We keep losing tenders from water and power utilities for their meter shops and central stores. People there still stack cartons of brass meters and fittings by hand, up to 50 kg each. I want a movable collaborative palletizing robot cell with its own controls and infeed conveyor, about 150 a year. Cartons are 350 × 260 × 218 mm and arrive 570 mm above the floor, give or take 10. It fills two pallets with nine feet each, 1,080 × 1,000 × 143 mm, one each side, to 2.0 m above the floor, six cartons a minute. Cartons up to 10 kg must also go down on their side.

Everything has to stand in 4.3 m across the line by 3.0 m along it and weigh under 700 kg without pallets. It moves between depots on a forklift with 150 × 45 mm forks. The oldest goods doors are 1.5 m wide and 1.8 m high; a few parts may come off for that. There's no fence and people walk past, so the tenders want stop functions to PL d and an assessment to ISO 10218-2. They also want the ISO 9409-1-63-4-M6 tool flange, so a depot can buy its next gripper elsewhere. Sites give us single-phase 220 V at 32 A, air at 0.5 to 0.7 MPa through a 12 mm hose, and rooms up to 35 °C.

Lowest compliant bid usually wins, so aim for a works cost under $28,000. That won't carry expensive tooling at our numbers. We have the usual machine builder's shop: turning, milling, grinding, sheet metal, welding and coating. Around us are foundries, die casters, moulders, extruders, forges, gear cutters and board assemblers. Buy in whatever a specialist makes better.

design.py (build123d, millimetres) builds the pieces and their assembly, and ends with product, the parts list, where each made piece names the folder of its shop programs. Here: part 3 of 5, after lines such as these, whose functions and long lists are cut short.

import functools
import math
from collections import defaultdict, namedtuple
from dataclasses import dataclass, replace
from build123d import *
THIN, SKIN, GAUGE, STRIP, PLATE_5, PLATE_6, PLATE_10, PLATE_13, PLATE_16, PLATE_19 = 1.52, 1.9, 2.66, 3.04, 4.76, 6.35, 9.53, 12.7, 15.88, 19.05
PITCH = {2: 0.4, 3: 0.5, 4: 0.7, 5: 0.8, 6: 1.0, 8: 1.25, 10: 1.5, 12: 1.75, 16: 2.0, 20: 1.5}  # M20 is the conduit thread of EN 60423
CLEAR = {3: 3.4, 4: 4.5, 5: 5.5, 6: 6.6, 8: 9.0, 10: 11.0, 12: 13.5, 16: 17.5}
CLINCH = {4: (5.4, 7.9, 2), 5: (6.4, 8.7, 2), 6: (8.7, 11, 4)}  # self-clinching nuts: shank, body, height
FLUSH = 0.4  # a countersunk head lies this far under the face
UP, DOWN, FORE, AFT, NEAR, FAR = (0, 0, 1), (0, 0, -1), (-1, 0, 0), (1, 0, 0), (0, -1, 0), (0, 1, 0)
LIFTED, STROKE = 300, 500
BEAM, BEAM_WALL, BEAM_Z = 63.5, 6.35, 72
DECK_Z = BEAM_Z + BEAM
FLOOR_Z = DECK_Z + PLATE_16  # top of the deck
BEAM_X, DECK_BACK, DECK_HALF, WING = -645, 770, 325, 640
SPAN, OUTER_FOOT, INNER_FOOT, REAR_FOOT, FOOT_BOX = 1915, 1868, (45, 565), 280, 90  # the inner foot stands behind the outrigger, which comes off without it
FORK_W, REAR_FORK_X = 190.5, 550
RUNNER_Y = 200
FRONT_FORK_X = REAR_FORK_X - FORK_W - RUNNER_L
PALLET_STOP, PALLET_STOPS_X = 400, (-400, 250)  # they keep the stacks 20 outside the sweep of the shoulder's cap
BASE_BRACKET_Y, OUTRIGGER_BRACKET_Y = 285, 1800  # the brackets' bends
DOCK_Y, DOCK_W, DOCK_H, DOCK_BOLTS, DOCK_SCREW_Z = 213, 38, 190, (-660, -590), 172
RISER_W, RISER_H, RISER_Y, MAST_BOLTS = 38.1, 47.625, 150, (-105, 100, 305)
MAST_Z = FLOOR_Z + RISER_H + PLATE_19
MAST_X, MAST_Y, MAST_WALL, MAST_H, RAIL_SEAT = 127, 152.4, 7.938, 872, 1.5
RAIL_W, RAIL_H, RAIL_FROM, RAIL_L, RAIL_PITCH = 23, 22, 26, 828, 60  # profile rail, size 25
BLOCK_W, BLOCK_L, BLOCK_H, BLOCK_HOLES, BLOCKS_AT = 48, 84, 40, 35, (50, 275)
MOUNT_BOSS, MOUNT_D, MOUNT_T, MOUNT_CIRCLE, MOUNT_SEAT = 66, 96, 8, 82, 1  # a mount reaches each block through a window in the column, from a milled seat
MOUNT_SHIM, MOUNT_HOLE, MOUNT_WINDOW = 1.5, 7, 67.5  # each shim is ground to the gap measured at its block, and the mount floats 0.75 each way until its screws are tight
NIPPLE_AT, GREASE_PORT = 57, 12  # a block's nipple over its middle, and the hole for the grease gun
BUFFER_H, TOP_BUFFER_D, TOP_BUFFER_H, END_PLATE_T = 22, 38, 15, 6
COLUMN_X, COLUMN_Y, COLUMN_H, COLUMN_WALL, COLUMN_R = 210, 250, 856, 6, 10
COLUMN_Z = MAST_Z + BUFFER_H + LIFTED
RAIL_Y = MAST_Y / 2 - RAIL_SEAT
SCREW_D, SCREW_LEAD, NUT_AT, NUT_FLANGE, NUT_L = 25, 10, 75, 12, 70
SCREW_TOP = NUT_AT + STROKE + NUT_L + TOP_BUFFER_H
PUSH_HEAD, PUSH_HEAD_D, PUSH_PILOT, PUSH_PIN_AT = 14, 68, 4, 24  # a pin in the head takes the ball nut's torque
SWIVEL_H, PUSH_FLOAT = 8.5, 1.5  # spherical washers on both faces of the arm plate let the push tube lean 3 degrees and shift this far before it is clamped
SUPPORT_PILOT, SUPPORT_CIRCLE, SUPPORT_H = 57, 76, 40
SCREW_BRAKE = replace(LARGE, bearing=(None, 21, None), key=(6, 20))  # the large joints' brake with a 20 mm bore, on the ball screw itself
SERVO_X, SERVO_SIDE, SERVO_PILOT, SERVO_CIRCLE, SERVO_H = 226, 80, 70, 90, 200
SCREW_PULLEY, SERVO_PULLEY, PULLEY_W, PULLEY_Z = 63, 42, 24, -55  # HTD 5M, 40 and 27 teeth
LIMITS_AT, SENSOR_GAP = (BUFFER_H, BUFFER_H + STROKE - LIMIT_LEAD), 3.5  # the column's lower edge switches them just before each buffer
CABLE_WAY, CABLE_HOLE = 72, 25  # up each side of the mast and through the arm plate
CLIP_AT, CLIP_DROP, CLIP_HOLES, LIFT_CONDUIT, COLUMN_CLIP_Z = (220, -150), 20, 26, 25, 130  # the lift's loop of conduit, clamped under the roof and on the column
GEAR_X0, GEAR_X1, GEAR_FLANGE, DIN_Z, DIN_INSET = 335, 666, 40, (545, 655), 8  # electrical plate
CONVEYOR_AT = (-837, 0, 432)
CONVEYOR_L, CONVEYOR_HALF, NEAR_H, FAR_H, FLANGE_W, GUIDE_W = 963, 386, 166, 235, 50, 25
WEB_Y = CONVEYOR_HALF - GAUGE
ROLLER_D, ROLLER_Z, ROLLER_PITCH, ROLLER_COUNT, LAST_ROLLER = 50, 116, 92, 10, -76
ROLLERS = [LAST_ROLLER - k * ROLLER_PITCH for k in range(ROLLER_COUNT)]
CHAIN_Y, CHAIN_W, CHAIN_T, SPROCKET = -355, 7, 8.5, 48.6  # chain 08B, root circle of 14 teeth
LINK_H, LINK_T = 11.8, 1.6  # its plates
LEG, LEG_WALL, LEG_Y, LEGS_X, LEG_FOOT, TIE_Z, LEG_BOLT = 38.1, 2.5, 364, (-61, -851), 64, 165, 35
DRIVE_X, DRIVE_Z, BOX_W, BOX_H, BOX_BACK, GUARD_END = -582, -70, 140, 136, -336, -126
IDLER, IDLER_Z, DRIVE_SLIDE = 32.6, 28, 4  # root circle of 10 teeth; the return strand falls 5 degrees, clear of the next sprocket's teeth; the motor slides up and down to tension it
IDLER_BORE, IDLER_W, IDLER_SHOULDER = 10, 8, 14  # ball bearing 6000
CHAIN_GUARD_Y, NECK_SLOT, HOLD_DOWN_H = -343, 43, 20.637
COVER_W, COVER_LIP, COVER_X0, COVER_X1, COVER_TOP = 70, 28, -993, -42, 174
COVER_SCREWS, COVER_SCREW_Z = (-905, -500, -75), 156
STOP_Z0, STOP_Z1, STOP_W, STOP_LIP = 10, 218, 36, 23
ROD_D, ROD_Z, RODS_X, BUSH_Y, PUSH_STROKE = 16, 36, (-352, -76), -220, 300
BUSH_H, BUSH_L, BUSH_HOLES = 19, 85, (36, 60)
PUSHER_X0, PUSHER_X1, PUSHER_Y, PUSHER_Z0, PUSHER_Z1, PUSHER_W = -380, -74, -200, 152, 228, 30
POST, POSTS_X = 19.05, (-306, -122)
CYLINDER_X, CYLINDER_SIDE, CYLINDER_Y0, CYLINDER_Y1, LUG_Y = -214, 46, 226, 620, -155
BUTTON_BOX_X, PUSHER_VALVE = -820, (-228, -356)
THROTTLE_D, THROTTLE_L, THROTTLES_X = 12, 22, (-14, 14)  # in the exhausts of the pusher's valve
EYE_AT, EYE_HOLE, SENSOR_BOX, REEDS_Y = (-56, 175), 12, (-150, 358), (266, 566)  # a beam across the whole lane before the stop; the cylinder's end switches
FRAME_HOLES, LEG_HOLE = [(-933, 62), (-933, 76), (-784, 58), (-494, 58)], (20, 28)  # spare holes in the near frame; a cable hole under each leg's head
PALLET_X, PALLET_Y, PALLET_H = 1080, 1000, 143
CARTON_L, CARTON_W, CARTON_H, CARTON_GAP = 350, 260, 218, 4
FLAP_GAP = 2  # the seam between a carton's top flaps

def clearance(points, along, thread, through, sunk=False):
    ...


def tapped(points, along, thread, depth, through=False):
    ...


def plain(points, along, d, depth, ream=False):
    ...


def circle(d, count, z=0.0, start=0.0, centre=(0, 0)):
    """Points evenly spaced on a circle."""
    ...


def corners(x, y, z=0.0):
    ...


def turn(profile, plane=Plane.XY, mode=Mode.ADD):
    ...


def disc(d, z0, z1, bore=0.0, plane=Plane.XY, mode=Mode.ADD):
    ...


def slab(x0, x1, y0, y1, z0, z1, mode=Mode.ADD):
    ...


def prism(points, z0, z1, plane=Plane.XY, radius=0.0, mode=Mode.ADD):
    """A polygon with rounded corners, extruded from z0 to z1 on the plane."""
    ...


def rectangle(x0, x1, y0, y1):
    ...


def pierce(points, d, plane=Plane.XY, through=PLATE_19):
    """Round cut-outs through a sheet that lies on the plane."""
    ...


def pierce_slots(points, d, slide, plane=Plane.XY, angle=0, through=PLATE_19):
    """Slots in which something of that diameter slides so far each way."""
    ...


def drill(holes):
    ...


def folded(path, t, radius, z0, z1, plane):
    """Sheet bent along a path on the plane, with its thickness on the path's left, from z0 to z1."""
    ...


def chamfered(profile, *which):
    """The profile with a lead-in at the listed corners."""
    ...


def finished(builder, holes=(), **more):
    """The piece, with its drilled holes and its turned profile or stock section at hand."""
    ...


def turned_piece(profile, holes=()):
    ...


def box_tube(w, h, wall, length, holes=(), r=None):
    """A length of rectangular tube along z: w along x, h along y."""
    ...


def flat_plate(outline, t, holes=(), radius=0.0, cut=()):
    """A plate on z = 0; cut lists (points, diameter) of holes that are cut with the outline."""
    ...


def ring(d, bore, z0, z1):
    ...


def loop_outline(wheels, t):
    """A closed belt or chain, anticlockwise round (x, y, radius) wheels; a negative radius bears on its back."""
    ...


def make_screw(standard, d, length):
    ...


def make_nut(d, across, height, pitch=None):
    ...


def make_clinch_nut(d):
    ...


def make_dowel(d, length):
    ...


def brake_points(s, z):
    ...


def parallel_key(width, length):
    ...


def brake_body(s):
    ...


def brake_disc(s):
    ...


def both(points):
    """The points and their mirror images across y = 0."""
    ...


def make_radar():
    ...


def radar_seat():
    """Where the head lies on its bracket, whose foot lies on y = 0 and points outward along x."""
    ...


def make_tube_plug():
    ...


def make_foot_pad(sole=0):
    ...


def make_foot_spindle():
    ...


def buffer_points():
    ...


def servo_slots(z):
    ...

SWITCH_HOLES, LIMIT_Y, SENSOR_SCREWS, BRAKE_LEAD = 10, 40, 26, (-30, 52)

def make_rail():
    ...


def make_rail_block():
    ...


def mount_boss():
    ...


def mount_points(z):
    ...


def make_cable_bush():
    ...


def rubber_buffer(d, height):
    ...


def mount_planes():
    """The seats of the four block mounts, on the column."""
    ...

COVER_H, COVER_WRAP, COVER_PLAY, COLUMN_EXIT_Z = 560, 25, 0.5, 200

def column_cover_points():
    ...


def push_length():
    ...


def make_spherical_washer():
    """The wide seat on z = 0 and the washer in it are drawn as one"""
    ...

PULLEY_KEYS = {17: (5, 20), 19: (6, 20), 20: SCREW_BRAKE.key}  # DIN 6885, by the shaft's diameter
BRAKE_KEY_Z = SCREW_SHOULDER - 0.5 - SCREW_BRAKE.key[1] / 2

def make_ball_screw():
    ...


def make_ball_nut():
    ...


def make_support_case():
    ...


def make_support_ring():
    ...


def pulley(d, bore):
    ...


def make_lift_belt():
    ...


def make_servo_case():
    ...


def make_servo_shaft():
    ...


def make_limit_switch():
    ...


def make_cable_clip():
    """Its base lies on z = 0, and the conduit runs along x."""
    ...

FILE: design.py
def weld_stud(threaded=True):
    stud = turned_piece([(0, 0), (3.75, 0), (3.75, 0.8), (3, 0.8), (3, 12), (0, 12)])
    stud.threads = [(True, 6, 1, 0.8, 12)] * threaded
    return stud


def make_earth_lug():
    with BuildPart() as lug:
        disc(12, 0, 1, 6.4)
        slab(-14, -5, -3, 3, 0, 1)
        disc(6.4, -24, -13, plane=Plane((0, 0, 3.2), z_dir=AFT))
    return finished(lug)


def make_din_rail():
    """Top hat rail 35 x 7.5 to EN 60715."""
    half = [(12.5, 1), (12.5, 7.5), (17.5, 7.5), (17.5, 6.5), (13.5, 6.5), (13.5, 0)]
    length = GEAR_X1 - GEAR_X0 - 2 * DIN_INSET
    with BuildPart() as rail:
        prism(half + [(-y, z) for y, z in half[::-1]], -length / 2, length / 2, Plane.YZ)
        holes = drill(clearance([(side * (length / 2 - 12), 0, 1) for side in (1, -1)], DOWN, 5, 1))
    return finished(rail, holes)


def rail_unit(width, depth):
    with BuildPart() as unit:
        slab(-width / 2, width / 2, -43, 43, 3, depth * 0.7)
        slab(-width / 2, width / 2, -23, 23, 10, depth)
        slab(-width, width, -17.5, 17.5, 6.5, 7.5, Mode.SUBTRACT)
        slab(-width, width, -15.5, 15.5, 0, 7, Mode.SUBTRACT)
    return finished(unit)


# ---------------------------------------------------------------- conveyor


def leg_points(side):
    return [(x + dx, side * LEG_Y, 0) for x in LEGS_X for dx in (-LEG_BOLT, LEG_BOLT)]


def axle_points():
    return [(x, ROLLER_Z) for x in ROLLERS] + [(x, ROD_Z) for x in RODS_X]


def ear_points():
    return [(-STOP_W / 2 - 3, z) for z in (38, 89)]


def idler_points():
    return [(DRIVE_X + side * (SPROCKET + 2 * CHAIN_T + IDLER) / 2, IDLER_Z) for side in (-1, 1)]


def cylinder_points():
    return [(CYLINDER_X + x, ROD_Z + z) for x, z, _ in corners(33, 17)]


def cover_points():
    return [(x, COVER_SCREW_Z) for x in COVER_SCREWS]


def valve_points():
    return [(PUSHER_VALVE[0] + x, PUSHER_VALVE[1]) for x in (-18, 18)]


def button_box_points():
    return [(BUTTON_BOX_X + x, 160) for x in (-42, 42)]


def eye_points():
    return [(EYE_AT[0], EYE_AT[1] + z) for z in (-22, 22)]


def sensor_box_points():
    return [(SENSOR_BOX[0] + x, SENSOR_BOX[1]) for x in (-18, 18)]


def frame_cuts(side):
    web = Plane.XZ.offset(-side * WEB_Y)
    pierce(axle_points(), CLEAR[8], web, 4)
    pierce(ear_points(), CLEAR[6], web, 4)
    pierce(leg_points(side), CLINCH[6][0], through=4)


def make_near_frame():
    y = -CONVEYOR_HALF
    with BuildPart() as frame:
        folded([(y, NEAR_H), (y, 0), (y + FLANGE_W, 0)], GAUGE, GAUGE, -CONVEYOR_L, 0, Plane.YZ)
        prism(rectangle(DRIVE_X - 40, DRIVE_X + 40, CHAIN_Y - 10, CHAIN_Y + 10), 0, GAUGE, radius=2, mode=Mode.SUBTRACT)
        frame_cuts(-1)
        pierce(cover_points(), CLINCH[5][0], Plane.XZ.offset(-y), 4)
        pierce(valve_points(), CLINCH[4][0], through=4)
        pierce(idler_points(), CLEAR[6], Plane.XZ.offset(-y), 4)
        pierce(FRAME_HOLES, 5, Plane.XZ.offset(-y), 4)
    return finished(frame)


def make_chain_guard():
    """Closes the chain's trough on the inside and at both ends."""
    top, x0, x1, edge, web = COVER_TOP - 4, -CONVEYOR_L, -STOP_W - 1, GAUGE + 1 - WEB_Y, Plane.XZ.offset(-CHAIN_GUARD_Y)
    with BuildPart() as guard:
        folded([(x1, edge), (x1, CHAIN_GUARD_Y), (x0, CHAIN_GUARD_Y), (x0, edge)], THIN, THIN, GAUGE, top, Plane.XY)
        pierce_slots([(x, top) for x in ROLLERS], NECK_SLOT, top - ROLLER_Z, web, 90, 4)
        pierce([(x, ROD_Z) for x in RODS_X], ROD_D + 2, web, 4)
        pierce(idler_points(), CLEAR[6], web, 4)
    return finished(guard)


def make_hold_down():
    """Hangs in the cover just over the chain, and keeps it on the sprockets.."""
    with BuildPart() as bar:
        slab(ROLLERS[-1] - 20, ROLLERS[0] + 20, -PLATE_10 / 2, PLATE_10 / 2, -HOLD_DOWN_H / 2, HOLD_DOWN_H / 2)
    return finished(bar)


def make_far_frame():
    y, h = CONVEYOR_HALF, CYLINDER_SIDE / 2 + 1
    with BuildPart() as frame:
        folded([(y - FLANGE_W, 0), (y, 0), (y, FAR_H), (y - GUIDE_W, FAR_H)], GAUGE, GAUGE, -CONVEYOR_L, 0, Plane.YZ)
        prism(rectangle(CYLINDER_X - h, CYLINDER_X + h, ROD_Z - h, ROD_Z + h), -y, -WEB_Y, Plane.XZ, 2, Mode.SUBTRACT)
        frame_cuts(1)
        pierce(cylinder_points(), CLINCH[6][0], Plane.XZ.offset(-y), 4)
        pierce(button_box_points() + eye_points(), CLINCH[4][0], Plane.XZ.offset(-y), 4)
        pierce([EYE_AT], EYE_HOLE, Plane.XZ.offset(-y), 4)
        pierce(sensor_box_points(), CLINCH[4][0], through=4)
    return finished(frame)


def make_side_guide():
    return flat_plate(rectangle(-CONVEYOR_L, -STOP_W - 2, ROLLER_Z + 2, FAR_H), GAUGE, cut=[([(x, ROLLER_Z) for x in ROLLERS], ROLLER_D + 10), ([EYE_AT], EYE_HOLE)])


CARTON_SWITCH, CARTON_SWITCH_SCREWS = (-105, 170), -28


def carton_switch_points():
    return [(CARTON_SWITCH[0] + CARTON_SWITCH_SCREWS, CARTON_SWITCH[1] + z) for z in (-SWITCH_HOLES, SWITCH_HOLES)]


def make_end_stop():
    """A channel: cartons meet the flat lip of its upper flange."""
    with BuildPart() as stop:
        folded([(-STOP_W, STOP_Z0), (0, STOP_Z0), (0, STOP_Z1), (-STOP_W, STOP_Z1), (-STOP_W, STOP_Z1 - STOP_LIP)], GAUGE, GAUGE, PLATE_6 - WEB_Y, WEB_Y - PLATE_6, Plane.XZ)
        pierce(carton_switch_points(), CLINCH[4][0], Plane.YZ, 4)
    return finished(stop)


def make_stop_ear():
    return flat_plate(rectangle(-STOP_W, 0, STOP_Z0, STOP_Z1), PLATE_6, tapped([(x, z, PLATE_6) for x, z in ear_points()], DOWN, 6, PLATE_6, through=True), radius=2)


def make_carton_switch():
    """Its roller stands 22 before the stop's edge: an arriving carton swings it 25 degrees, and the pusher slides it off."""
    pivot, roller = (13, -50), (46, -5)
    with BuildPart() as switch:
        slab(-15, 15, -65, 18, 0, 24)
        disc(10, 15, 18, plane=Plane((0, pivot[1], pivot[0]), z_dir=AFT))
        with BuildSketch(Plane.YZ.offset(18)):
            SlotCenterPoint((Vector(*pivot[::-1]) + Vector(*roller[::-1])) / 2, roller[::-1], 12)
        extrude(amount=4)
        disc(18, 10, 18, plane=Plane((0, roller[1], roller[0]), z_dir=AFT))
        holes = drill(clearance([(x, CARTON_SWITCH_SCREWS, 24) for x in (-SWITCH_HOLES, SWITCH_HOLES)], DOWN, 4, 24))
    return finished(switch, holes)


def make_photo_eye():
    with BuildPart() as eye:
        slab(-10, 10, -15, 15, 0, 30)
        slab(-6, 6, -28, 28, 0, 4)
        holes = drill(clearance([(0, z - EYE_AT[1], 4) for _, z in eye_points()], DOWN, 4, 4))
    return finished(eye, holes)


def make_sensor_box():
    with BuildPart() as box:
        slab(-30, 30, -14, 14, -16, 0)
        holes = drill(clearance([(x - SENSOR_BOX[0], 0, -16) for x, _ in sensor_box_points()], UP, 4, 16))
    return finished(box, holes)


def make_reed_switch():
    with BuildPart() as switch:
        slab(CYLINDER_SIDE / 2 - 4, CYLINDER_SIDE / 2 + 1, -2.5, 2.5, -11, 11)
    return finished(switch)


def make_cover_comb():
    """Hangs from the chain cover and shuts the guard's slots above the rollers' necks.."""
    return flat_plate(rectangle(ROLLERS[-1] - NECK_SLOT, COVER_X1, ROLLER_Z + 4, COVER_TOP - THIN), THIN, cut=[([(x, ROLLER_Z) for x in ROLLERS], NECK_SLOT + 1)])


def make_chain_cover():
    y = -CONVEYOR_HALF - THIN
    with BuildPart() as cover:
        folded([(y + COVER_W, COVER_TOP - COVER_LIP), (y + COVER_W, COVER_TOP), (y, COVER_TOP), (y, COVER_TOP - COVER_LIP)], THIN, THIN, COVER_X0 + 2 * THIN, COVER_X1, Plane.YZ)
        pierce(cover_points(), CLEAR[5], Plane.XZ.offset(-y), 3)
    return finished(cover)


def make_cover_end():
    y = -CONVEYOR_HALF - 2 * THIN
    with BuildPart() as end:
        folded([(COVER_X0, y + THIN + COVER_W), (COVER_X0, y), (COVER_X0 + 42, y)], THIN, THIN, 10, COVER_TOP, Plane.XY)
    return finished(end)


def leg_length():
    return CONVEYOR_AT[2] - PLATE_5 - LEG_FOOT - PLATE_10


def make_leg():
    return box_tube(LEG, LEG, LEG_WALL, leg_length(), plain([(0, -LEG / 2, leg_length() - LEG_HOLE[1])], FAR, LEG_HOLE[0], LEG_WALL + 1))


def make_leg_tie():
    length = 2 * LEG_Y - LEG
    wall = lambda x: [(x, DOCK_SCREW_Z - TIE_Z, length / 2 + side * DOCK_Y) for side in (1, -1)]
    access = plain(wall(LEG / 2), FORE, 11, LEG_WALL + 1.5)  # the dock's screw clamps one wall only
    return box_tube(LEG, LEG, LEG_WALL, length, clearance(wall(-LEG / 2), AFT, 6, LEG_WALL) + access)


def make_leg_head():
    return flat_plate(corners(LEG_BOLT + 12, LEG / 2 + 3), PLATE_5, radius=3, cut=[([(-LEG_BOLT, 0), (LEG_BOLT, 0)], CLEAR[6])])


def make_leg_sole():
    return flat_plate(corners(LEG / 2, LEG / 2), PLATE_10, tapped([(0, 0, PLATE_10)], DOWN, 16, PLATE_10, through=True), radius=4)


def make_roller():
    """Along z, which lies on the cell's y."""
    with BuildPart() as roller:
        turn([(6.05, CHAIN_Y - CHAIN_W / 2 - 4), (SPROCKET / 2 - 6, CHAIN_Y - CHAIN_W / 2 - 4), (SPROCKET / 2 - 6, CHAIN_Y - CHAIN_W / 2), (SPROCKET / 2, CHAIN_Y - CHAIN_W / 2), (SPROCKET / 2, CHAIN_Y + CHAIN_W / 2), (20, CHAIN_Y + CHAIN_W / 2), (20, -335), (ROLLER_D / 2, -335), (ROLLER_D / 2, 374), (6.05, 374), (6.05, 355), (ROLLER_D / 2 - 1.5, 355), (ROLLER_D / 2 - 1.5, -320), (6.05, -320)])
    return finished(roller)


def make_roller_axle():
    end = CHAIN_Y - CHAIN_W / 2 - 4.2
    with BuildPart() as axle:
        turn([(0, -WEB_Y), (8, -WEB_Y), (8, end), (6, end), (6, 374.2), (8, 374.2), (8, WEB_Y), (0, WEB_Y)])
        holes = drill(tapped([(0, 0, -WEB_Y)], UP, 8, 16) + tapped([(0, 0, WEB_Y)], DOWN, 8, 16))
    return finished(axle, holes)


def make_guide_rod():
    return turned_piece([(0, -WEB_Y), (ROD_D / 2, -WEB_Y), (ROD_D / 2, WEB_Y), (0, WEB_Y)], tapped([(0, 0, -WEB_Y)], UP, 8, 16) + tapped([(0, 0, WEB_Y)], DOWN, 8, 16))


def make_chain():
    # Its rollers are one band, and so is each row of plates
    def band(t):
        r, idlers = (SPROCKET + CHAIN_T - t) / 2, [(x, z, (t - CHAIN_T - IDLER) / 2) for x, z in idler_points()]
        return loop_outline([(ROLLERS[0], ROLLER_Z, r), (ROLLERS[-1], ROLLER_Z, r), idlers[0], (DRIVE_X, DRIVE_Z, r), idlers[1]], t)

    inside = CHAIN_W / 2 + 0.2
    with BuildPart() as chain:
        extrude(band(CHAIN_T), inside, dir=UP, both=True)
        for side in (1, -1):
            extrude(Pos(0, 0, side * inside) * band(LINK_H), LINK_T, dir=(0, 0, side))
    return finished(chain)


# An idler's bearing is clamped between axle and collar, from the near frame's web to the chain guard
IDLER_AT, IDLER_SPAN = WEB_Y + CHAIN_Y - IDLER_W / 2, WEB_Y + CHAIN_GUARD_Y - THIN


def make_idler_axle():
    bore, r, seat, end = CLEAR[6] / 2, IDLER_SHOULDER / 2, IDLER_BORE / 2 - 0.01, IDLER_SPAN - 1
    return turned_piece(chamfered([(bore, 0), (r, 0), (r, IDLER_AT), (seat, IDLER_AT), (seat, end), (bore, end)], 1, 4))


def make_idler_collar():
    bore, r, length = IDLER_BORE / 2 + 0.1, IDLER_SHOULDER / 2, IDLER_SPAN - IDLER_AT - IDLER_W
    return turned_piece(chamfered([(bore, 0), (r, 0), (r, length), (bore, length)], 1, 2))


def idler_race(play):
    """The inner ring's outside, with the row of balls as a rib."""
    land, crest, edge = 7.5 + 20 * play, 11 + play, 2 - play
    return [(land, 0), (land, edge), (crest, edge), (crest, IDLER_W - edge), (land, IDLER_W - edge), (land, IDLER_W)]


def make_idler_ring():
    return turned_piece([(IDLER_BORE / 2, 0), *idler_race(0), (IDLER_BORE / 2, IDLER_W)])


def make_idler_sprocket():
    r, side = IDLER / 2, (IDLER_W - CHAIN_W) / 2
    return turned_piece([*idler_race(0.02), (13, IDLER_W), (13, IDLER_W - side), (r, IDLER_W - side), (r, side), (13, side), (13, 0)])


BOX_DEPTH = 45
BOX_FRONT = BOX_BACK - GAUGE - BOX_DEPTH


def motor_points():
    return circle(104, 4, 0, 45, (DRIVE_X, DRIVE_Z))


def box_lid_points():
    return [(DRIVE_X + x, -BOX_H / 2 + z) for x, z, _ in corners(BOX_W / 2 - 14, BOX_H / 2 - 14)]


def guard_points():
    return [(BOX_BACK - 16, z) for z in (-27, -70, -113)]


def make_drive_box():
    x0, x1, back = DRIVE_X - BOX_W / 2, DRIVE_X + BOX_W / 2, Plane.XZ.offset(-BOX_BACK)
    with BuildPart() as box:
        folded([(x1, BOX_FRONT), (x1, BOX_BACK), (x0, BOX_BACK), (x0, BOX_FRONT)], GAUGE, GAUGE, -BOX_H, 0, Plane.XY)
        pierce_slots([(DRIVE_X, DRIVE_Z)], 18, DRIVE_SLIDE, back, 90, 4)
        pierce_slots(motor_points(), CLEAR[6], DRIVE_SLIDE, back, 90, 4)
        pierce(box_lid_points(), CLINCH[4][0], back, 4)
        pierce(guard_points(), CLINCH[4][0], Plane.YZ.offset(DRIVE_X), BOX_W)
    return finished(box)


def make_drive_box_lid():
    y, floor = BOX_FRONT - THIN, -BOX_H - 2 * THIN - 0.2
    with BuildPart() as lid:
        folded([(y, -1), (y, floor), (BOX_BACK - 29, floor)], THIN, THIN, DRIVE_X - BOX_W / 2, DRIVE_X + BOX_W / 2, Plane.YZ)
        pierce(box_lid_points(), CLEAR[4], Plane.XZ.offset(-y), 3)
    return finished(lid)


GUARD_FLOOR = -BOX_H - 2.5


def make_guard_side():
    return flat_plate(rectangle(BOX_BACK - 28, GUARD_END, GUARD_FLOOR, -3), THIN, cut=[(guard_points(), CLEAR[4])])


def make_motor_guard():
    x0, x1, floor = DRIVE_X - BOX_W / 2 - THIN, DRIVE_X + BOX_W / 2 + THIN, GUARD_FLOOR - THIN
    with BuildPart() as guard:
        folded([(x0, -3), (x0, floor), (x1, floor)], THIN, THIN, -GUARD_END, -BOX_BACK + 28, Plane.XZ)
        with BuildSketch(Plane.YZ.offset(x0)):
            with Locations([(GUARD_END - 22 - 30 * k - 15 * (row % 2), -16 - 11 * row) for row in range(11) for k in range(6 - row % 2)]):
                SlotOverall(22, 6)
        extrude(amount=THIN, mode=Mode.SUBTRACT)
        pierce(guard_points(), CLEAR[4], Plane.YZ.offset(DRIVE_X), BOX_W)
    return finished(guard)


def make_gearmotor():
    """Its mounting face is z = 0, and the shaft points to -z."""
    with BuildPart() as motor:
        prism(corners(45, 45), 0, 65, radius=6)
        disc(88, 65, 195)
        turn([(0, 0), (7.55, 0), (7.55, 9.95), (15.05, 9.95), (15.05, 40.05), (0, 40.05)], mode=Mode.SUBTRACT)
        holes = drill(tapped(circle(104, 4, 0, 45), UP, 6, 14))
    return finished(motor, holes)


def make_gearmotor_shaft():
    with BuildPart() as shaft:
        turn([(0, -38), (7.5, -38), (7.5, 10), (15, 10), (15, 40), (0, 40)])
        slab(6, 8, -8, 8, -38, -8, Mode.SUBTRACT)
    return finished(shaft)


def make_motor_sprocket():
    z = CHAIN_Y - BOX_BACK
    with BuildPart() as sprocket:
        disc(SPROCKET, z - CHAIN_W / 2, z + CHAIN_W / 2, 15.02)
        disc(34, -38, z, 15.02)
        slab(6.02, 8, -5, 5, -38, z + CHAIN_W / 2)
        holes = drill(tapped([(17, 0, -31)], FORE, 5, 11))
    return finished(sprocket, holes)


def bush_points(x, y, z):
    return [(x + dx, y + dy, z) for dx, dy, _ in corners(BUSH_HOLES[0] / 2, BUSH_HOLES[1] / 2)]


def make_linear_bush():
    with BuildPart() as bush:
        slab(-25, 25, -BUSH_L / 2, BUSH_L / 2, -BUSH_H, BUSH_H)
        disc(ROD_D + 0.04, -BUSH_L / 2, BUSH_L / 2, plane=Plane.XZ, mode=Mode.SUBTRACT)
        holes = drill(tapped(bush_points(0, 0, BUSH_H), DOWN, 5, 11))
    return finished(bush, holes)


CARRIAGE_Z = ROD_Z + BUSH_H + PLATE_5
POST_Y = PUSHER_Y - PUSHER_W / 2 - 2


def make_carriage():
    z, edge = CARRIAGE_Z, BUSH_Y + 45
    with BuildPart() as carriage:
        folded([(LUG_Y, ROD_Z - 18), (LUG_Y, z), (edge - 5, z)], PLATE_5, PLATE_5, CYLINDER_X - 30, CYLINDER_X + 30, Plane.YZ)
        prism(rectangle(RODS_X[0] - 30, RODS_X[1] + 30, BUSH_Y - 45, edge), z - PLATE_5, z, radius=4)
        pierce([p for x in RODS_X for p in bush_points(x, BUSH_Y, 0)], CLEAR[5], Plane.XY.offset(z), 6)
        pierce([(x, POST_Y) for x in POSTS_X], CLEAR[8], Plane.XY.offset(z), 6)
        pierce([(CYLINDER_X, ROD_Z)], 10.5, Plane.XZ.offset(-LUG_Y), 6)
    return finished(carriage)


def make_pusher():
    y = PUSHER_Y
    with BuildPart() as pusher:
        folded([(y - PUSHER_W, PUSHER_Z0), (y, PUSHER_Z0), (y, PUSHER_Z1), (y - PUSHER_W, PUSHER_Z1)], GAUGE, GAUGE, PUSHER_X0, PUSHER_X1, Plane.YZ)
    return finished(pusher)


def make_pusher_rib():
    y0, y1, z0, z1 = PUSHER_Y - PUSHER_W + 2, PUSHER_Y - GAUGE, PUSHER_Z0 + GAUGE, PUSHER_Z1 - GAUGE
    return flat_plate([(y0, z0), (y1 - 4, z0), (y1, z0 + 4), (y1, z1 - 4), (y1 - 4, z1), (y0, z1)], GAUGE)


def make_pusher_post():
    with BuildPart() as post:
        prism(corners(POST / 2, POST / 2), 0, PUSHER_Z0 - CARRIAGE_Z)
        holes = drill(tapped([(0, 0, 0)], UP, 8, 18))
    return finished(post, holes, stock={"type": "rect", "w": POST, "h": POST, "r": 0})


def make_cylinder():
    """Along z, which lies on the cell's y."""
    h, piston = CYLINDER_SIDE / 2, CYLINDER_Y0 + 30
    with BuildPart() as barrel:
        prism(corners(h, h), CYLINDER_Y0, CYLINDER_Y1, radius=5)
        slab(h - 4, h, -2.5, 2.5, CYLINDER_Y0, CYLINDER_Y1, Mode.SUBTRACT)
        prism(corners(41, 26), CONVEYOR_HALF, CONVEYOR_HALF + 10, radius=4)
        turn([(0, CYLINDER_Y0), (6.03, CYLINDER_Y0), (6.03, piston), (16, piston), (16, piston + 20 + PUSH_STROKE), (0, piston + 20 + PUSH_STROKE)], mode=Mode.SUBTRACT)
        holes = drill(clearance(corners(33, 17, CONVEYOR_HALF + 10), DOWN, 6, 10))
    return finished(barrel, holes)


def make_piston_rod():
    piston = CYLINDER_Y0 + 30
    rod = turned_piece([(0, LUG_Y - 18), (5, LUG_Y - 18), (5, LUG_Y), (6, LUG_Y), (6, piston), (15.95, piston), (15.95, piston + 20), (0, piston + 20)])
    rod.threads = [(True, 10, 1.5, LUG_Y, LUG_Y - 18)]
    return rod


def make_pusher_valve():
    with BuildPart() as valve:
        slab(-40, 36, -11, 11, -35, 0)
        slab(36, 74, -11, 11, -32, -3)
        for x in THROTTLES_X:
            disc(THROTTLE_D, 0, THROTTLE_L, plane=Plane((x, 11, -26), z_dir=FAR))
        holes = drill(clearance([(x, 0, -35) for x in (-18, 18)], UP, 4, 35))
    return finished(valve, holes)


def make_button_box():
    with BuildPart() as box:
        prism(corners(34, 34), 0, 68, radius=5)
        slab(-50, 50, -8, 8, 0, 4)
        turn([(0, 34), (12, 34), (12, 48), (20, 50), (20, 58), (0, 62)], Plane((0, 0, 34), z_dir=FAR))
        holes = drill(clearance([(x, 0, 4) for x in (-42, 42)], DOWN, 4, 4))
    return finished(box, holes)


# ---------------------------------------------------------------- pallets and cartons


def make_pallet():
    feet = [(i * (PALLET_X / 2 - 85), j * (PALLET_Y / 2 - 75)) for i in (-1, 0, 1) for j in (-1, 0, 1)]
    deck = PALLET_H - 42
    with BuildPart() as pallet:
        prism(corners(PALLET_X / 2, PALLET_Y / 2), deck, PALLET_H, radius=30)
        with BuildSketch(Plane.XY.offset(deck)):
            with Locations(feet):
                RectangleRounded(140, 120, 22)
        extrude(amount=-deck, taper=7)
        with BuildSketch(Plane.XY.offset(PALLET_H)):
            with Locations(feet):
                RectangleRounded(130, 110, 20)
        extrude(amount=8 - PALLET_H, taper=6, mode=Mode.SUBTRACT)
        with BuildSketch(Plane.XY.offset(deck)):
            with Locations(corners(PALLET_X / 4 - 42, PALLET_Y / 4 - 37)), GridLocations(100, 96, 3, 3):
                Rectangle(60, 60, rotation=45)
        extrude(amount=PALLET_H - deck, mode=Mode.SUBTRACT)
    return finished(pallet)


def make_carton():
    with BuildPart() as carton:
        slab(-CARTON_L / 2, CARTON_L / 2, -CARTON_W / 2, CARTON_W / 2, 0, CARTON_H)
        chamfer(carton.edges(), 3)
        slab(-CARTON_L / 2, CARTON_L / 2, -FLAP_GAP / 2, FLAP_GAP / 2, CARTON_H - FLAP_GAP, CARTON_H, Mode.SUBTRACT)
    return finished(carton)


def layer(mirrored):
    """Nine cartons: the middle of each from the stack's middle, and whether it lies across."""
    l, w = CARTON_L + CARTON_GAP, CARTON_W + CARTON_GAP
    x, y = w / 2 + l, w + l / 2
    half = [(w / 2 - x, l / 2 - y, True), (w + l / 2 - x, w / 2 - y, False), (x - l / 2, w / 2 - y, False), (l / 2 - x, l + w / 2 - y, False)]
    return [(px, py * (-1 if mirrored else 1), across) for px, py, across in half + [(-px, -py, across) for px, py, across in half] + [(0, 0, True)]]


# ---------------------------------------------------------------- putting it together

PIECES, SHAPES, PLACES, EARTHS = {}, {}, defaultdict(list), {}
BODIES, JOINS, JOINTS, COUPLES, DRIVES, STOPS, CABLES = defaultdict(list, frame=[]), [], [], [], [], [], []
STEEL, SHEET, ALU = "mild steel S235", "steel DC01", "aluminium 6061-T6"
CAST = "aluminium A356"  # the foundry treats it to T6, which the route does not list
WHITE, BLACK, GREY, CREAM, ORANGE = "#f2f3f1 paint", "#121316 paint", "#858a8c paint", "#dcdbd2 paint", "#f98006 paint"
ZINC, DARK = "zinc steel", "black plastic"


def made(name, material, finish, **more):
    """A piece that the shop makes, by its function make_<name>."""
    folder = name.lower().replace(" ", "_")
    if name not in PIECES:
        PIECES[name], SHAPES[name] = {"folder": folder, "material": material, "finish": finish, **more}, globals()["make_" + folder]()
    return name


def bought(name, what, maker, finish=None, grams=None, **more):
    if name not in PIECES:
        shape = SHAPES[name] = maker()
        threads = [{"male": False, "d": h.thread, "pitch": PITCH[h.thread], "from": h.at, "to": tuple(Vector(h.at) + Vector(h.along) * h.thread_depth)} for h in shape.holes if h.thread]
        threads += [{"male": male, "d": d, "pitch": pitch, "from": (0, 0, z0), "to": (0, 0, z1)} for male, d, pitch, z0, z1 in getattr(shape, "threads", [])]
        PIECES[name] = {key: value for key, value in {"bought": what, "finish": finish, "grams": grams, "threads": threads, **more}.items() if value}
    return name


def copies(name):
    return [place * SHAPES[name] for place in PLACES[name]]


def frame_at(origin, z=UP, x=None):
    return Plane(origin, x_dir=x, z_dir=z).location


def point(place, x=0.0, y=0.0, z=0.0):
    return tuple(round(v, 3) for v in (place * Pos(x, y, z)).position)


def heading(place, way=UP):
    return tuple(round(v, 6) for v in (place * Pos(*way)).position - place.position)


def join(kind, first, *others):
    JOINS.extend([first, other, kind] for other in others)

class Bench:
    """A list of assembly steps; one with a name is built aside and fitted as a whole."""

    def __init__(self, name=None, body="frame"):
        self.name, self.body, self.steps = name, body, []

    def fit(self, *items, way=None, travel=60, **more):
        """Each item is (piece, place) or (piece, place, body); all go on in one step. Gives the copies' names."""
        names = []
        for piece, place, *body in items:
            PLACES[piece].append(place)
            names.append(f"{piece}-{len(PLACES[piece])}")
            BODIES[body[0] if body else self.body].append(names[-1])
        self.steps.append({"put": names, **({"from": way, "travel": travel} if way else {}), **more})
        return names[0] if len(names) == 1 else names

    def mount(self, bench, way, travel):
        self.steps += [{"group": bench.name, "steps": bench.steps}, {"put": ["@" + bench.name], "from": way, "travel": travel}]

    def screws(self, standard, d, length, place, holes, body=None):
        """A screw in each clearance hole of that size; holes is a list, or the name of the piece that has them."""
        name = f"{dict(ISO4762='Cap', ISO7380='Button', ISO10642='Countersunk')[standard]} screw M{d}x{length}"
        bought(name, f"{standard} M{d}x{length}", lambda: make_screw(standard, d, length), ZINC if standard == BUTTON else None)
        if isinstance(holes, str):
            holes = [h for h in SHAPES[holes].holes if h.d == CLEAR[d] and not h.thread and bool(h.sink) == (standard == "ISO10642")]
        ways, names = defaultdict(list), []
        for h in holes:
            seat = place * frame_at(Vector(h.at) + Vector(h.along) * FLUSH * bool(h.sink), -Vector(h.along))
            ways[heading(seat)].append((name, seat, body or self.body))
        for way, items in ways.items():
            self.fit(*items, way=way, travel=length + 4)
            names += self.steps[-1]["put"]
        return names

    def through(self, standard, d, length, place, points, z, along=DOWN, body=None):
        """Screws through cut holes at these points of the place's plane, their heads bearing at z."""
        return self.screws(standard, d, length, place, clearance([(p[0], p[1], z) for p in points], along, d, 0), body)

    def clinch(self, sheet, d, place, points, z, out, body=None):
        """Self-clinching nuts, pressed into the sheet's face at z before it is coated."""
        nut = bought(f"Clinch nut M{d}", f"CLINCH M{d}", lambda: make_clinch_nut(d))
        self.fit(*[(nut, place * frame_at((p[0], p[1], z), out), body or self.body) for p in points], way=heading(place, out), travel=5)
        join("press", sheet, *self.steps[-1]["put"])

    def on_studs(self, base, piece, place):
        """A bought piece with 4 mm ears, on studs that are welded to the base."""
        out, seats = heading(place), [place * Pos(h.at) for h in SHAPES[piece].holes]
        join("weld", base, *self.fit(*[(bought("Weld stud", "weld stud ISO 13918 PT M6 x 12", weld_stud, "copper", material="mild steel S235"), seat) for seat in seats], way=out, travel=15))
        self.fit((piece, place), way=out, travel=15)
        self.fit(*[(nut_m6(), seat * Pos(0, 0, 4)) for seat in seats], way=out, travel=12)

    def earth(self, name, sheet, place):
        """A welded stud, masked from the coat, with the lug of an earth lead under a locked nut.."""
        out = heading(place)
        join("weld", sheet, self.fit((bought("Earth stud", "weld stud ISO 13918 PT M6 x 12", weld_stud, "copper", material="mild steel S235"), place), way=out, travel=15))
        self.fit((bought("Earth lug", "crimp ring lug 6 mm2, M6", make_earth_lug, "copper", material="copper"), place * Pos(0, 0, 0.8)), way=out, travel=15)
        self.fit((bought("Toothed washer", "toothed lock washer DIN 6797 M6", lambda: ring(11, 6.4, 0, 0.7), ZINC, material="spring steel"), place * Pos(0, 0, 1.8)), way=out, travel=15)
        self.fit((nut_m6(), place * Pos(0, 0, 2.5)), way=out, travel=15)
        EARTHS[name] = place * Pos(0, 0, 0.8)


def nut_m6():
    return bought("Nut M6", "ISO4032 M6", lambda: make_nut(6, 10, 5.2))


CAP, BUTTON, SUNK = "ISO4762", "ISO7380", "ISO10642"


def hinge(name, on, moves, at, axis, **more):
    JOINTS.append({"name": name, "type": "hinge", "on": on, "moves": moves, "at": at, "axis": axis, **more})


def level_foot(bench, x, y, under, soled=False):
    what = "levelling foot M16, 80 mm" + (", for a damping sole" if soled else "")
    kind = "Damping foot" if soled else "Foot"
    foot = Bench(f"foot at {x:.0f}, {y:.0f}")
    pad, _ = foot.fit((bought(f"{kind} pad", what, lambda: make_foot_pad(7 * soled), DARK, 120), Pos(x, y)), (bought(f"{kind} spindle", what, make_foot_spindle, ZINC, 160), Pos(x, y)))
    if soled:
        join("glue", pad, foot.fit((bought("Damping sole", "self-adhesive polyurethane damping disc 84 x 7", lambda: ring(84, 0, 0, 7), "#e8772a plastic", 40), Pos(x, y)), way=DOWN, travel=20))
    foot.fit((bought("Nut M16", "ISO4032 M16", lambda: make_nut(16, 24, 14.8)), Pos(x, y, under - 14.8)), way=UP, travel=70)
    bench.mount(foot, DOWN, 60)


def radar_head(bench, tube, x, y, face):
    """On a bracket that is welded to that face of a tube.."""
    # Six heads look slantwise outward, from the base's four corners and the outriggers' ends: their fans overlap all round, and every way in crosses one
    place = frame_at((x, y, BEAM_Z + BEAM / 2), Vector(0, y, 0).cross(Vector(face)), (0, y, 0))
    join("weld", tube, bench.fit((made("Radar bracket", STEEL, BLACK), place), way=face, travel=20))
    seat = place * radar_seat().location
    head = frame_at(point(seat), heading(seat), Vector(UP).cross(Vector(heading(seat))))
    bench.fit((bought("Radar", "safety motion radar head 60 GHz, 24 V 2 W, 140 degrees, 5 m, IP67", make_radar, DARK, 120), head), way=heading(head), travel=15)
    bench.screws(CAP, 6, 10, head, "Radar")


def build_base(cell):
    base = Bench("base")
    deck = base.fit((made("Deck plate", STEEL, BLACK), Pos(0, 0, DECK_Z)))
    across = lambda x, y, way=FAR: frame_at((x, y, BEAM_Z + BEAM / 2), way, Vector(UP).cross(Vector(way)))
    tubes = base.fit((made("Front beam", STEEL, BLACK), across(BEAM_X, -DECK_HALF)), *[(made("Fork tube", STEEL, BLACK), across(x, -DECK_HALF)) for x in (FRONT_FORK_X, REAR_FORK_X)], way=DOWN)
    runners = base.fit(*[(made("Runner", STEEL, BLACK), across(x, y, AFT)) for x in (BEAM_X + BEAM / 2, FRONT_FORK_X + FORK_W / 2) for y in (RUNNER_Y, -RUNNER_Y)], way=DOWN, travel=80)
    join("weld", deck, *tubes, *runners)  # stitched fillet welds
    for k, runner in enumerate(runners):
        join("weld", runner, tubes[k // 2], tubes[k // 2 + 1])
    rear = REAR_FORK_X + FORK_W / 2
    for side in (1, -1):
        box = base.fit((made("Foot box", STEEL, BLACK), across(rear + BEAM / 2, side * REAR_FOOT - FOOT_BOX / 2)), way=DOWN, travel=80)
        join("weld", box, deck, tubes[2])
        radar_head(base, tubes[0], BEAM_X - BEAM / 2, side * BASE_BRACKET_Y, FORE)
        radar_head(base, box, rear + BEAM, side * BASE_BRACKET_Y, AFT)
        stops = base.fit(*[(made("Pallet stop", STEEL, BLACK), frame_at((x, side * (RUNNER_Y + BEAM / 2), DECK_Z - LEG / 2), (0, side, 0), AFT)) for x in PALLET_STOPS_X], way=DOWN)
        join("weld", deck, *stops)
    base.earth("deck", deck, frame_at((520, -120, FLOOR_Z), UP, FORE))
    base.earth("inlet", deck, frame_at((-200, -130, FLOOR_Z), UP, AFT))
    cell.mount(base, UP, 50)
    for side in (1, -1):
        outrigger = cell.fit((made("Outrigger", STEEL, BLACK), across(BEAM_X, side * DECK_HALF, (0, side, 0))), way=FORE, travel=80)
        radar_head(cell, outrigger, BEAM_X + BEAM / 2, side * OUTRIGGER_BRACKET_Y, AFT)
        cell.fit((made("Fish plate", STEEL, BLACK), Pos(BEAM_X, 0, BEAM_Z - PLATE_13 * (side > 0)) * Rot(90 - 90 * side, 0, 0)), way=FORE, travel=110)
        # The plug's ribs, which give its grip, are drawn as one face
        join("press", outrigger, cell.fit((bought("Tube plug", "ribbed tube plug 63.5 x 63.5", make_tube_plug, DARK, 25, material="HDPE"), across(BEAM_X, side * SPAN, (0, side, 0))), way=(0, side, 0), travel=30))
    cell.screws(CAP, 10, 90, Pos(0, 0, DECK_Z), "Deck plate")
    for side in (1, -1):
        level_foot(cell, BEAM_X, side * OUTER_FOOT, BEAM_Z)
        level_foot(cell, BEAM_X + INNER_FOOT[0], side * INNER_FOOT[1], BEAM_Z - PLATE_13, True)
        level_foot(cell, rear + BEAM / 2, side * REAR_FOOT, BEAM_Z, True)


def parallel_key_piece(width, length):
    return bought(f"Key {width}x{length}", f"parallel key DIN 6885 A {width} x {width} x {length}", lambda: parallel_key(width, length), "steel", material="steel C45")


def set_screw():
    return bought("Set screw M5x8", "ISO4026 M5x8", lambda: ring(5, 0, -8, 0))


def cable_clip():
    return bought("Cable clip", f"conduit clamp with strain relief, for {LIFT_CONDUIT} mm, two M6 ears", make_cable_clip, DARK, 20, material="PA6")


def build_lift(cell):
    bed, servo, column = Pos(0, 0, MAST_Z), Pos(SERVO_X, 0, MAST_Z), Pos(0, 0, COLUMN_Z)
    lift = Bench("lift")
    join("weld", lift.fit((made("Mast bed", STEEL, BLACK), bed)), lift.fit((made("Mast", STEEL, BLACK), bed), way=UP))
    motor_face = servo * Pos(0, 0, -PLATE_19)
    buffers = lift.fit(*[(bought("Buffer", "rubber buffer 30 x 22, M6", lambda: rubber_buffer(30, BUFFER_H), "black rubber", 25), bed * Pos(*p)) for p in buffer_points()], way=UP, travel=20)
    for turned in (0, 180):
        side = bed * Rot(0, 0, turned) * Pos(0, RAIL_Y)
        what, out = "profile rail guide size 25 with two blocks", heading(side, FAR)
        blocks = [(bought("Rail block", what, make_rail_block, "steel", 510), side * Pos(0, 0, COLUMN_Z - MAST_Z + z), "column") for z in BLOCKS_AT]
        _, *runners = lift.fit((bought("Rail", what, make_rail, "steel", 2650), side), *blocks, way=out)
        covered = [h for h in SHAPES["Rail"].holes if any(-BLOCK_L / 2 - 6 < MAST_Z + h.at[2] - COLUMN_Z - z < NIPPLE_AT + 10 for z in BLOCKS_AT)]
        lift.screws(CAP, 6, 20, side, [h for h in SHAPES["Rail"].holes if h not in covered])
        lift.screws(CAP, 6, 20, side, covered)
        lift.steps[-1]["aside"] = {block: (0, 0, 2 * RAIL_PITCH) for block in runners}
    for z in LIMITS_AT:
        place = bed * frame_at((MAST_X / 2, LIMIT_Y, z), AFT, FAR)
        lift.fit((bought("Limit switch", "inductive proximity sensor 24 V, 10 mm range on all metals", make_limit_switch, "#e0b020 plastic", 40), place), way=AFT)
        lift.screws(CAP, 4, 20, place, "Limit switch")

    spindle, nut_place = Bench("lift spindle", "lift screw"), bed * Pos(0, 0, NUT_AT + LIFTED)
    what = f"ball screw {SCREW_D} x {SCREW_LEAD} with flanged nut"
    screw, nut = spindle.fit((bought("Ball screw", what, make_ball_screw, "steel", 2600), bed), (bought("Ball nut", what, make_ball_nut, "steel", 600), nut_place, "column"))
    stop = spindle.fit((bought("Top buffer", f"polyurethane ring buffer {TOP_BUFFER_D} x {SCREW_D} x {TOP_BUFFER_H}", lambda: ring(TOP_BUFFER_D, SCREW_D + 0.2, -TOP_BUFFER_H, 0), "black rubber", 12), bed * Pos(0, 0, SCREW_TOP)), way=UP, travel=25)
    join("glue", stop, spindle.fit((bought("Shaft end plate", f"shaft end plate {TOP_BUFFER_D} x {END_PLATE_T}, for M8", lambda: ring(TOP_BUFFER_D, CLEAR[8], 0, END_PLATE_T), ZINC, material="steel C45"), bed * Pos(0, 0, SCREW_TOP)), way=UP, travel=10))
    join("glue", screw, *spindle.through(CAP, 8, 20, bed, [(0, 0)], SCREW_TOP + END_PLATE_T))  # high-strength thread locker
    spindle.fit((made("Push tube", ALU, "aluminium"), nut_place * Pos(0, 0, NUT_FLANGE), "column"), way=UP, travel=360)
    spindle.screws(CAP, 5, 25, nut_place, "Ball nut", "column")
    head = nut_place * Pos(0, 0, NUT_FLANGE + push_length())
    pusher = spindle.fit((made("Push head", "steel C45", "blackened steel"), head, "column"), way=UP, travel=15)
    spindle.screws(CAP, 6, 25, head, "Push head", "column")
    join("press", pusher, spindle.fit((bought("Dowel 6x24", "ISO2338 6x24", lambda: make_dowel(6, 24)), head * Pos(0, PUSH_PIN_AT, PUSH_HEAD - 8), "column"), way=UP, travel=15))
    # Should the belt fail, the lift drive sees screw and motor part, and this brake holds the column
    spindle.fit((parallel_key_piece(*SCREW_BRAKE.key), bed * frame_at(((20 - SCREW_BRAKE.key[0]) / 2, 0, BRAKE_KEY_Z), AFT, UP)), way=AFT, travel=10)
    what, seat = "spring-applied brake 90 mm, 15 N m, 24 V 7 W, bore 20, with incremental encoder", bed * Pos(0, 0, SUPPORT_H)
    spindle.fit((bought("Screw brake", what, lambda: brake_body(SCREW_BRAKE), "blackened steel", 750), seat, "frame"), (bought("Screw brake disc", what, lambda: brake_disc(SCREW_BRAKE), "steel", 130), seat), way=DOWN, travel=130)
    what = "fixed bearing unit 20 mm, paired angular contact ball bearings"
    _, inner = spindle.fit((bought("Screw bearing case", what, make_support_case, "blackened steel", 1300), bed, "frame"), (bought("Screw bearing ring", what, make_support_ring, "steel", 300), bed), way=DOWN, travel=110)
    join("press", screw, inner)
    spindle.through(CAP, 3, 25, seat, brake_points(SCREW_BRAKE, 0), SCREW_BRAKE.brake[1] - 3, body="frame")
    spindle.fit((bought("Lock nut M20", "bearing lock nut M20 x 1", lambda: make_nut(20, 30, 8, 1), "blackened steel", 30), bed * Pos(0, 0, -18)), way=DOWN, travel=50)
    lift.mount(spindle, UP, 950)
    lift.screws(CAP, 8, 30, bed, "Mast bed")
    lift.fit((made("Motor plate", STEEL, BLACK), bed * Pos(0, 0, -PLATE_19 - PLATE_10)), way=DOWN, travel=15)
    lift.fit(*[(bought("Washer M8", "ISO7089 M8", lambda: ring(16, 8.4, 0, 1.6)), bed * Pos(*p)) for p in servo_slots(0)], way=UP, travel=10)
    lift.through(CAP, 8, 30, bed, servo_slots(0), 1.6)
    what = "AC servo motor 220 V 1 kW 3000 rpm 3.2 N m with brake and absolute encoder"
    motor = lift.fit((bought("Lift motor", what, make_servo_case, "black paint", 3600), motor_face), (bought("Lift motor shaft", what, make_servo_shaft, "steel", 900), motor_face, "lift motor"), way=UP, travel=70)
    lift.screws(CAP, 6, 18, motor_face, "Lift motor")
    wheels = []
    for name, d, bore, teeth, place, body in (("Screw pulley", SCREW_PULLEY, 17, 40, bed, "lift screw"), ("Motor pulley", SERVO_PULLEY, 19, 27, servo, "lift motor")):
        key = PULLEY_KEYS[bore]
        lift.fit((parallel_key_piece(*key), place * frame_at(((bore - key[0]) / 2, 0, PULLEY_Z + PULLEY_W / 2), AFT, UP), body), way=AFT, travel=10)
        wheels.append(lift.fit((bought(name, f"timing pulley HTD 5M, {teeth} teeth, 20 wide", lambda: pulley(d, bore), "aluminium"), place, body), way=DOWN, travel=40))
        lift.fit((set_screw(), place * frame_at(((bore + key[0]) / 2 + 8, 0, PULLEY_Z + PULLEY_W / 2), AFT), body), way=AFT, travel=30)
    # The belt's and the pulleys' teeth are not drawn
    belt = lift.fit((bought("Lift belt", "timing belt HTD 620-5M-20", make_lift_belt, "black rubber", 50, material="rubber"), bed), in_place="wound")
    cell.fit(*[(made("Riser", STEEL, BLACK), Pos(0, y, FLOOR_Z + RISER_H / 2)) for y in (RISER_Y, -RISER_Y)], way=UP)
    cell.mount(lift, UP, 100)
    cell.screws(CAP, 12, 80, bed, "Mast bed")

    tube = cell.fit((made("Column", "aluminium 6063-T6", "#dfe7ec paint"), column, "column"), way=UP, travel=900)
    # The far mounts are tightened first; then the near shims are ground to their gaps, and the column is run through its stroke before those screws are tight
    for seat in mount_planes():
        place = column * seat.offset(-mount_boss()).location
        cell.fit((made("Mount shim", STEEL, "blackened steel"), place * Pos(0, 0, -MOUNT_SHIM), "column"), way=heading(place), travel=20)
        cell.fit((made("Block mount", ALU, "aluminium"), place, "column"), way=heading(place), travel=20)
        cell.screws(CAP, 6, 25, place, "Block mount", "column")
        cell.through(CAP, 6, 16, place, mount_points(0), mount_boss() + MOUNT_T, body="column")
    place = column * frame_at((COLUMN_X / 2, 0, COLUMN_CLIP_Z), AFT, UP)
    cell.fit((cable_clip(), place, "column"), way=AFT, travel=15)
    cell.through(CAP, 6, 10, place, both([(0, CLIP_HOLES)]), 4, body="column")
    for side in (1, -1):
        bush = bought("Cable bush", f"nylon snap bush for a {CABLE_HOLE} mm hole", make_cable_bush, DARK, 2, material="PA6")
        join("press", tube, cell.fit((bush, column * frame_at((side * COLUMN_X / 2, 0, COLUMN_EXIT_Z), (side, 0, 0)), "column"), way=(side, 0, 0), travel=12))
    face = column * frame_at((-COLUMN_X / 2 - THIN, 0, 0), AFT, FAR)
    cell.fit((made("Column cover", SHEET, "#23232f paint"), column, "column"), way=FORE)
    cell.through(BUTTON, 4, 8, face, column_cover_points(), 0, UP, "column")
    top = column * Pos(0, 0, COLUMN_H)
    swivel = bought("Spherical washer", "spherical washer with wide conical seat DIN 6319 C and G, M12", make_spherical_washer, "blackened steel", 45, material="case-hardening steel 16MnCr5")
    cell.fit((swivel, top * Rot(180, 0, 0), "column"), way=UP, travel=20)
    cell.fit((made("Arm plate", ALU, "aluminium"), top, "column"), way=UP)
    cell.screws(SUNK, 10, 40, top, "Arm plate", "column")
    cell.fit((swivel, top * Pos(0, 0, PLATE_19), "column"), way=UP, travel=10)
    cell.through(CAP, 12, 50, top, [(0, 0)], PLATE_19 + SWIVEL_H, body="column")  # tightened with the column at its lowest, where the ball screw is stiffest

    JOINTS.append({"name": "lift", "type": "slide", "on": "frame", "moves": "column", "at": (0, 0, COLUMN_Z), "axis": UP, "range": [-LIFTED, STROKE - LIFTED]})
    hinge("lift screw", "frame", "lift screw", (0, 0, MAST_Z), UP)
    hinge("lift motor", "frame", "lift motor", (SERVO_X, 0, MAST_Z), UP)
    STOPS.extend([{"joint": "lift", "at": -LIFTED, "between": [tube, buffers[0]]}, {"joint": "lift", "at": STROKE - LIFTED, "between": [nut, stop]}])
    COUPLES.append({"follows": "lift screw", "drive": "lift", "ratio": -360 / SCREW_LEAD, "between": [screw, nut], "unit": True})
    COUPLES.append({"follows": "lift motor", "drive": "lift screw", "between": wheels[::-1], "belt": belt})
    DRIVES.append({"joint": "lift", "by": motor, "rated": 2500, "peak": 7500, "speed": 210, "brake": True})


def panel_nut(bench, place, thread=22):
    bench.fit((bought(f"Panel nut M{thread}", f"lock nut M{thread} x 1.5", lambda: make_nut(thread, thread + 5, 5, 1.5), DARK, 4), place * Pos(0, 0, -SKIN - 5)), way=heading(place, DOWN), travel=55)
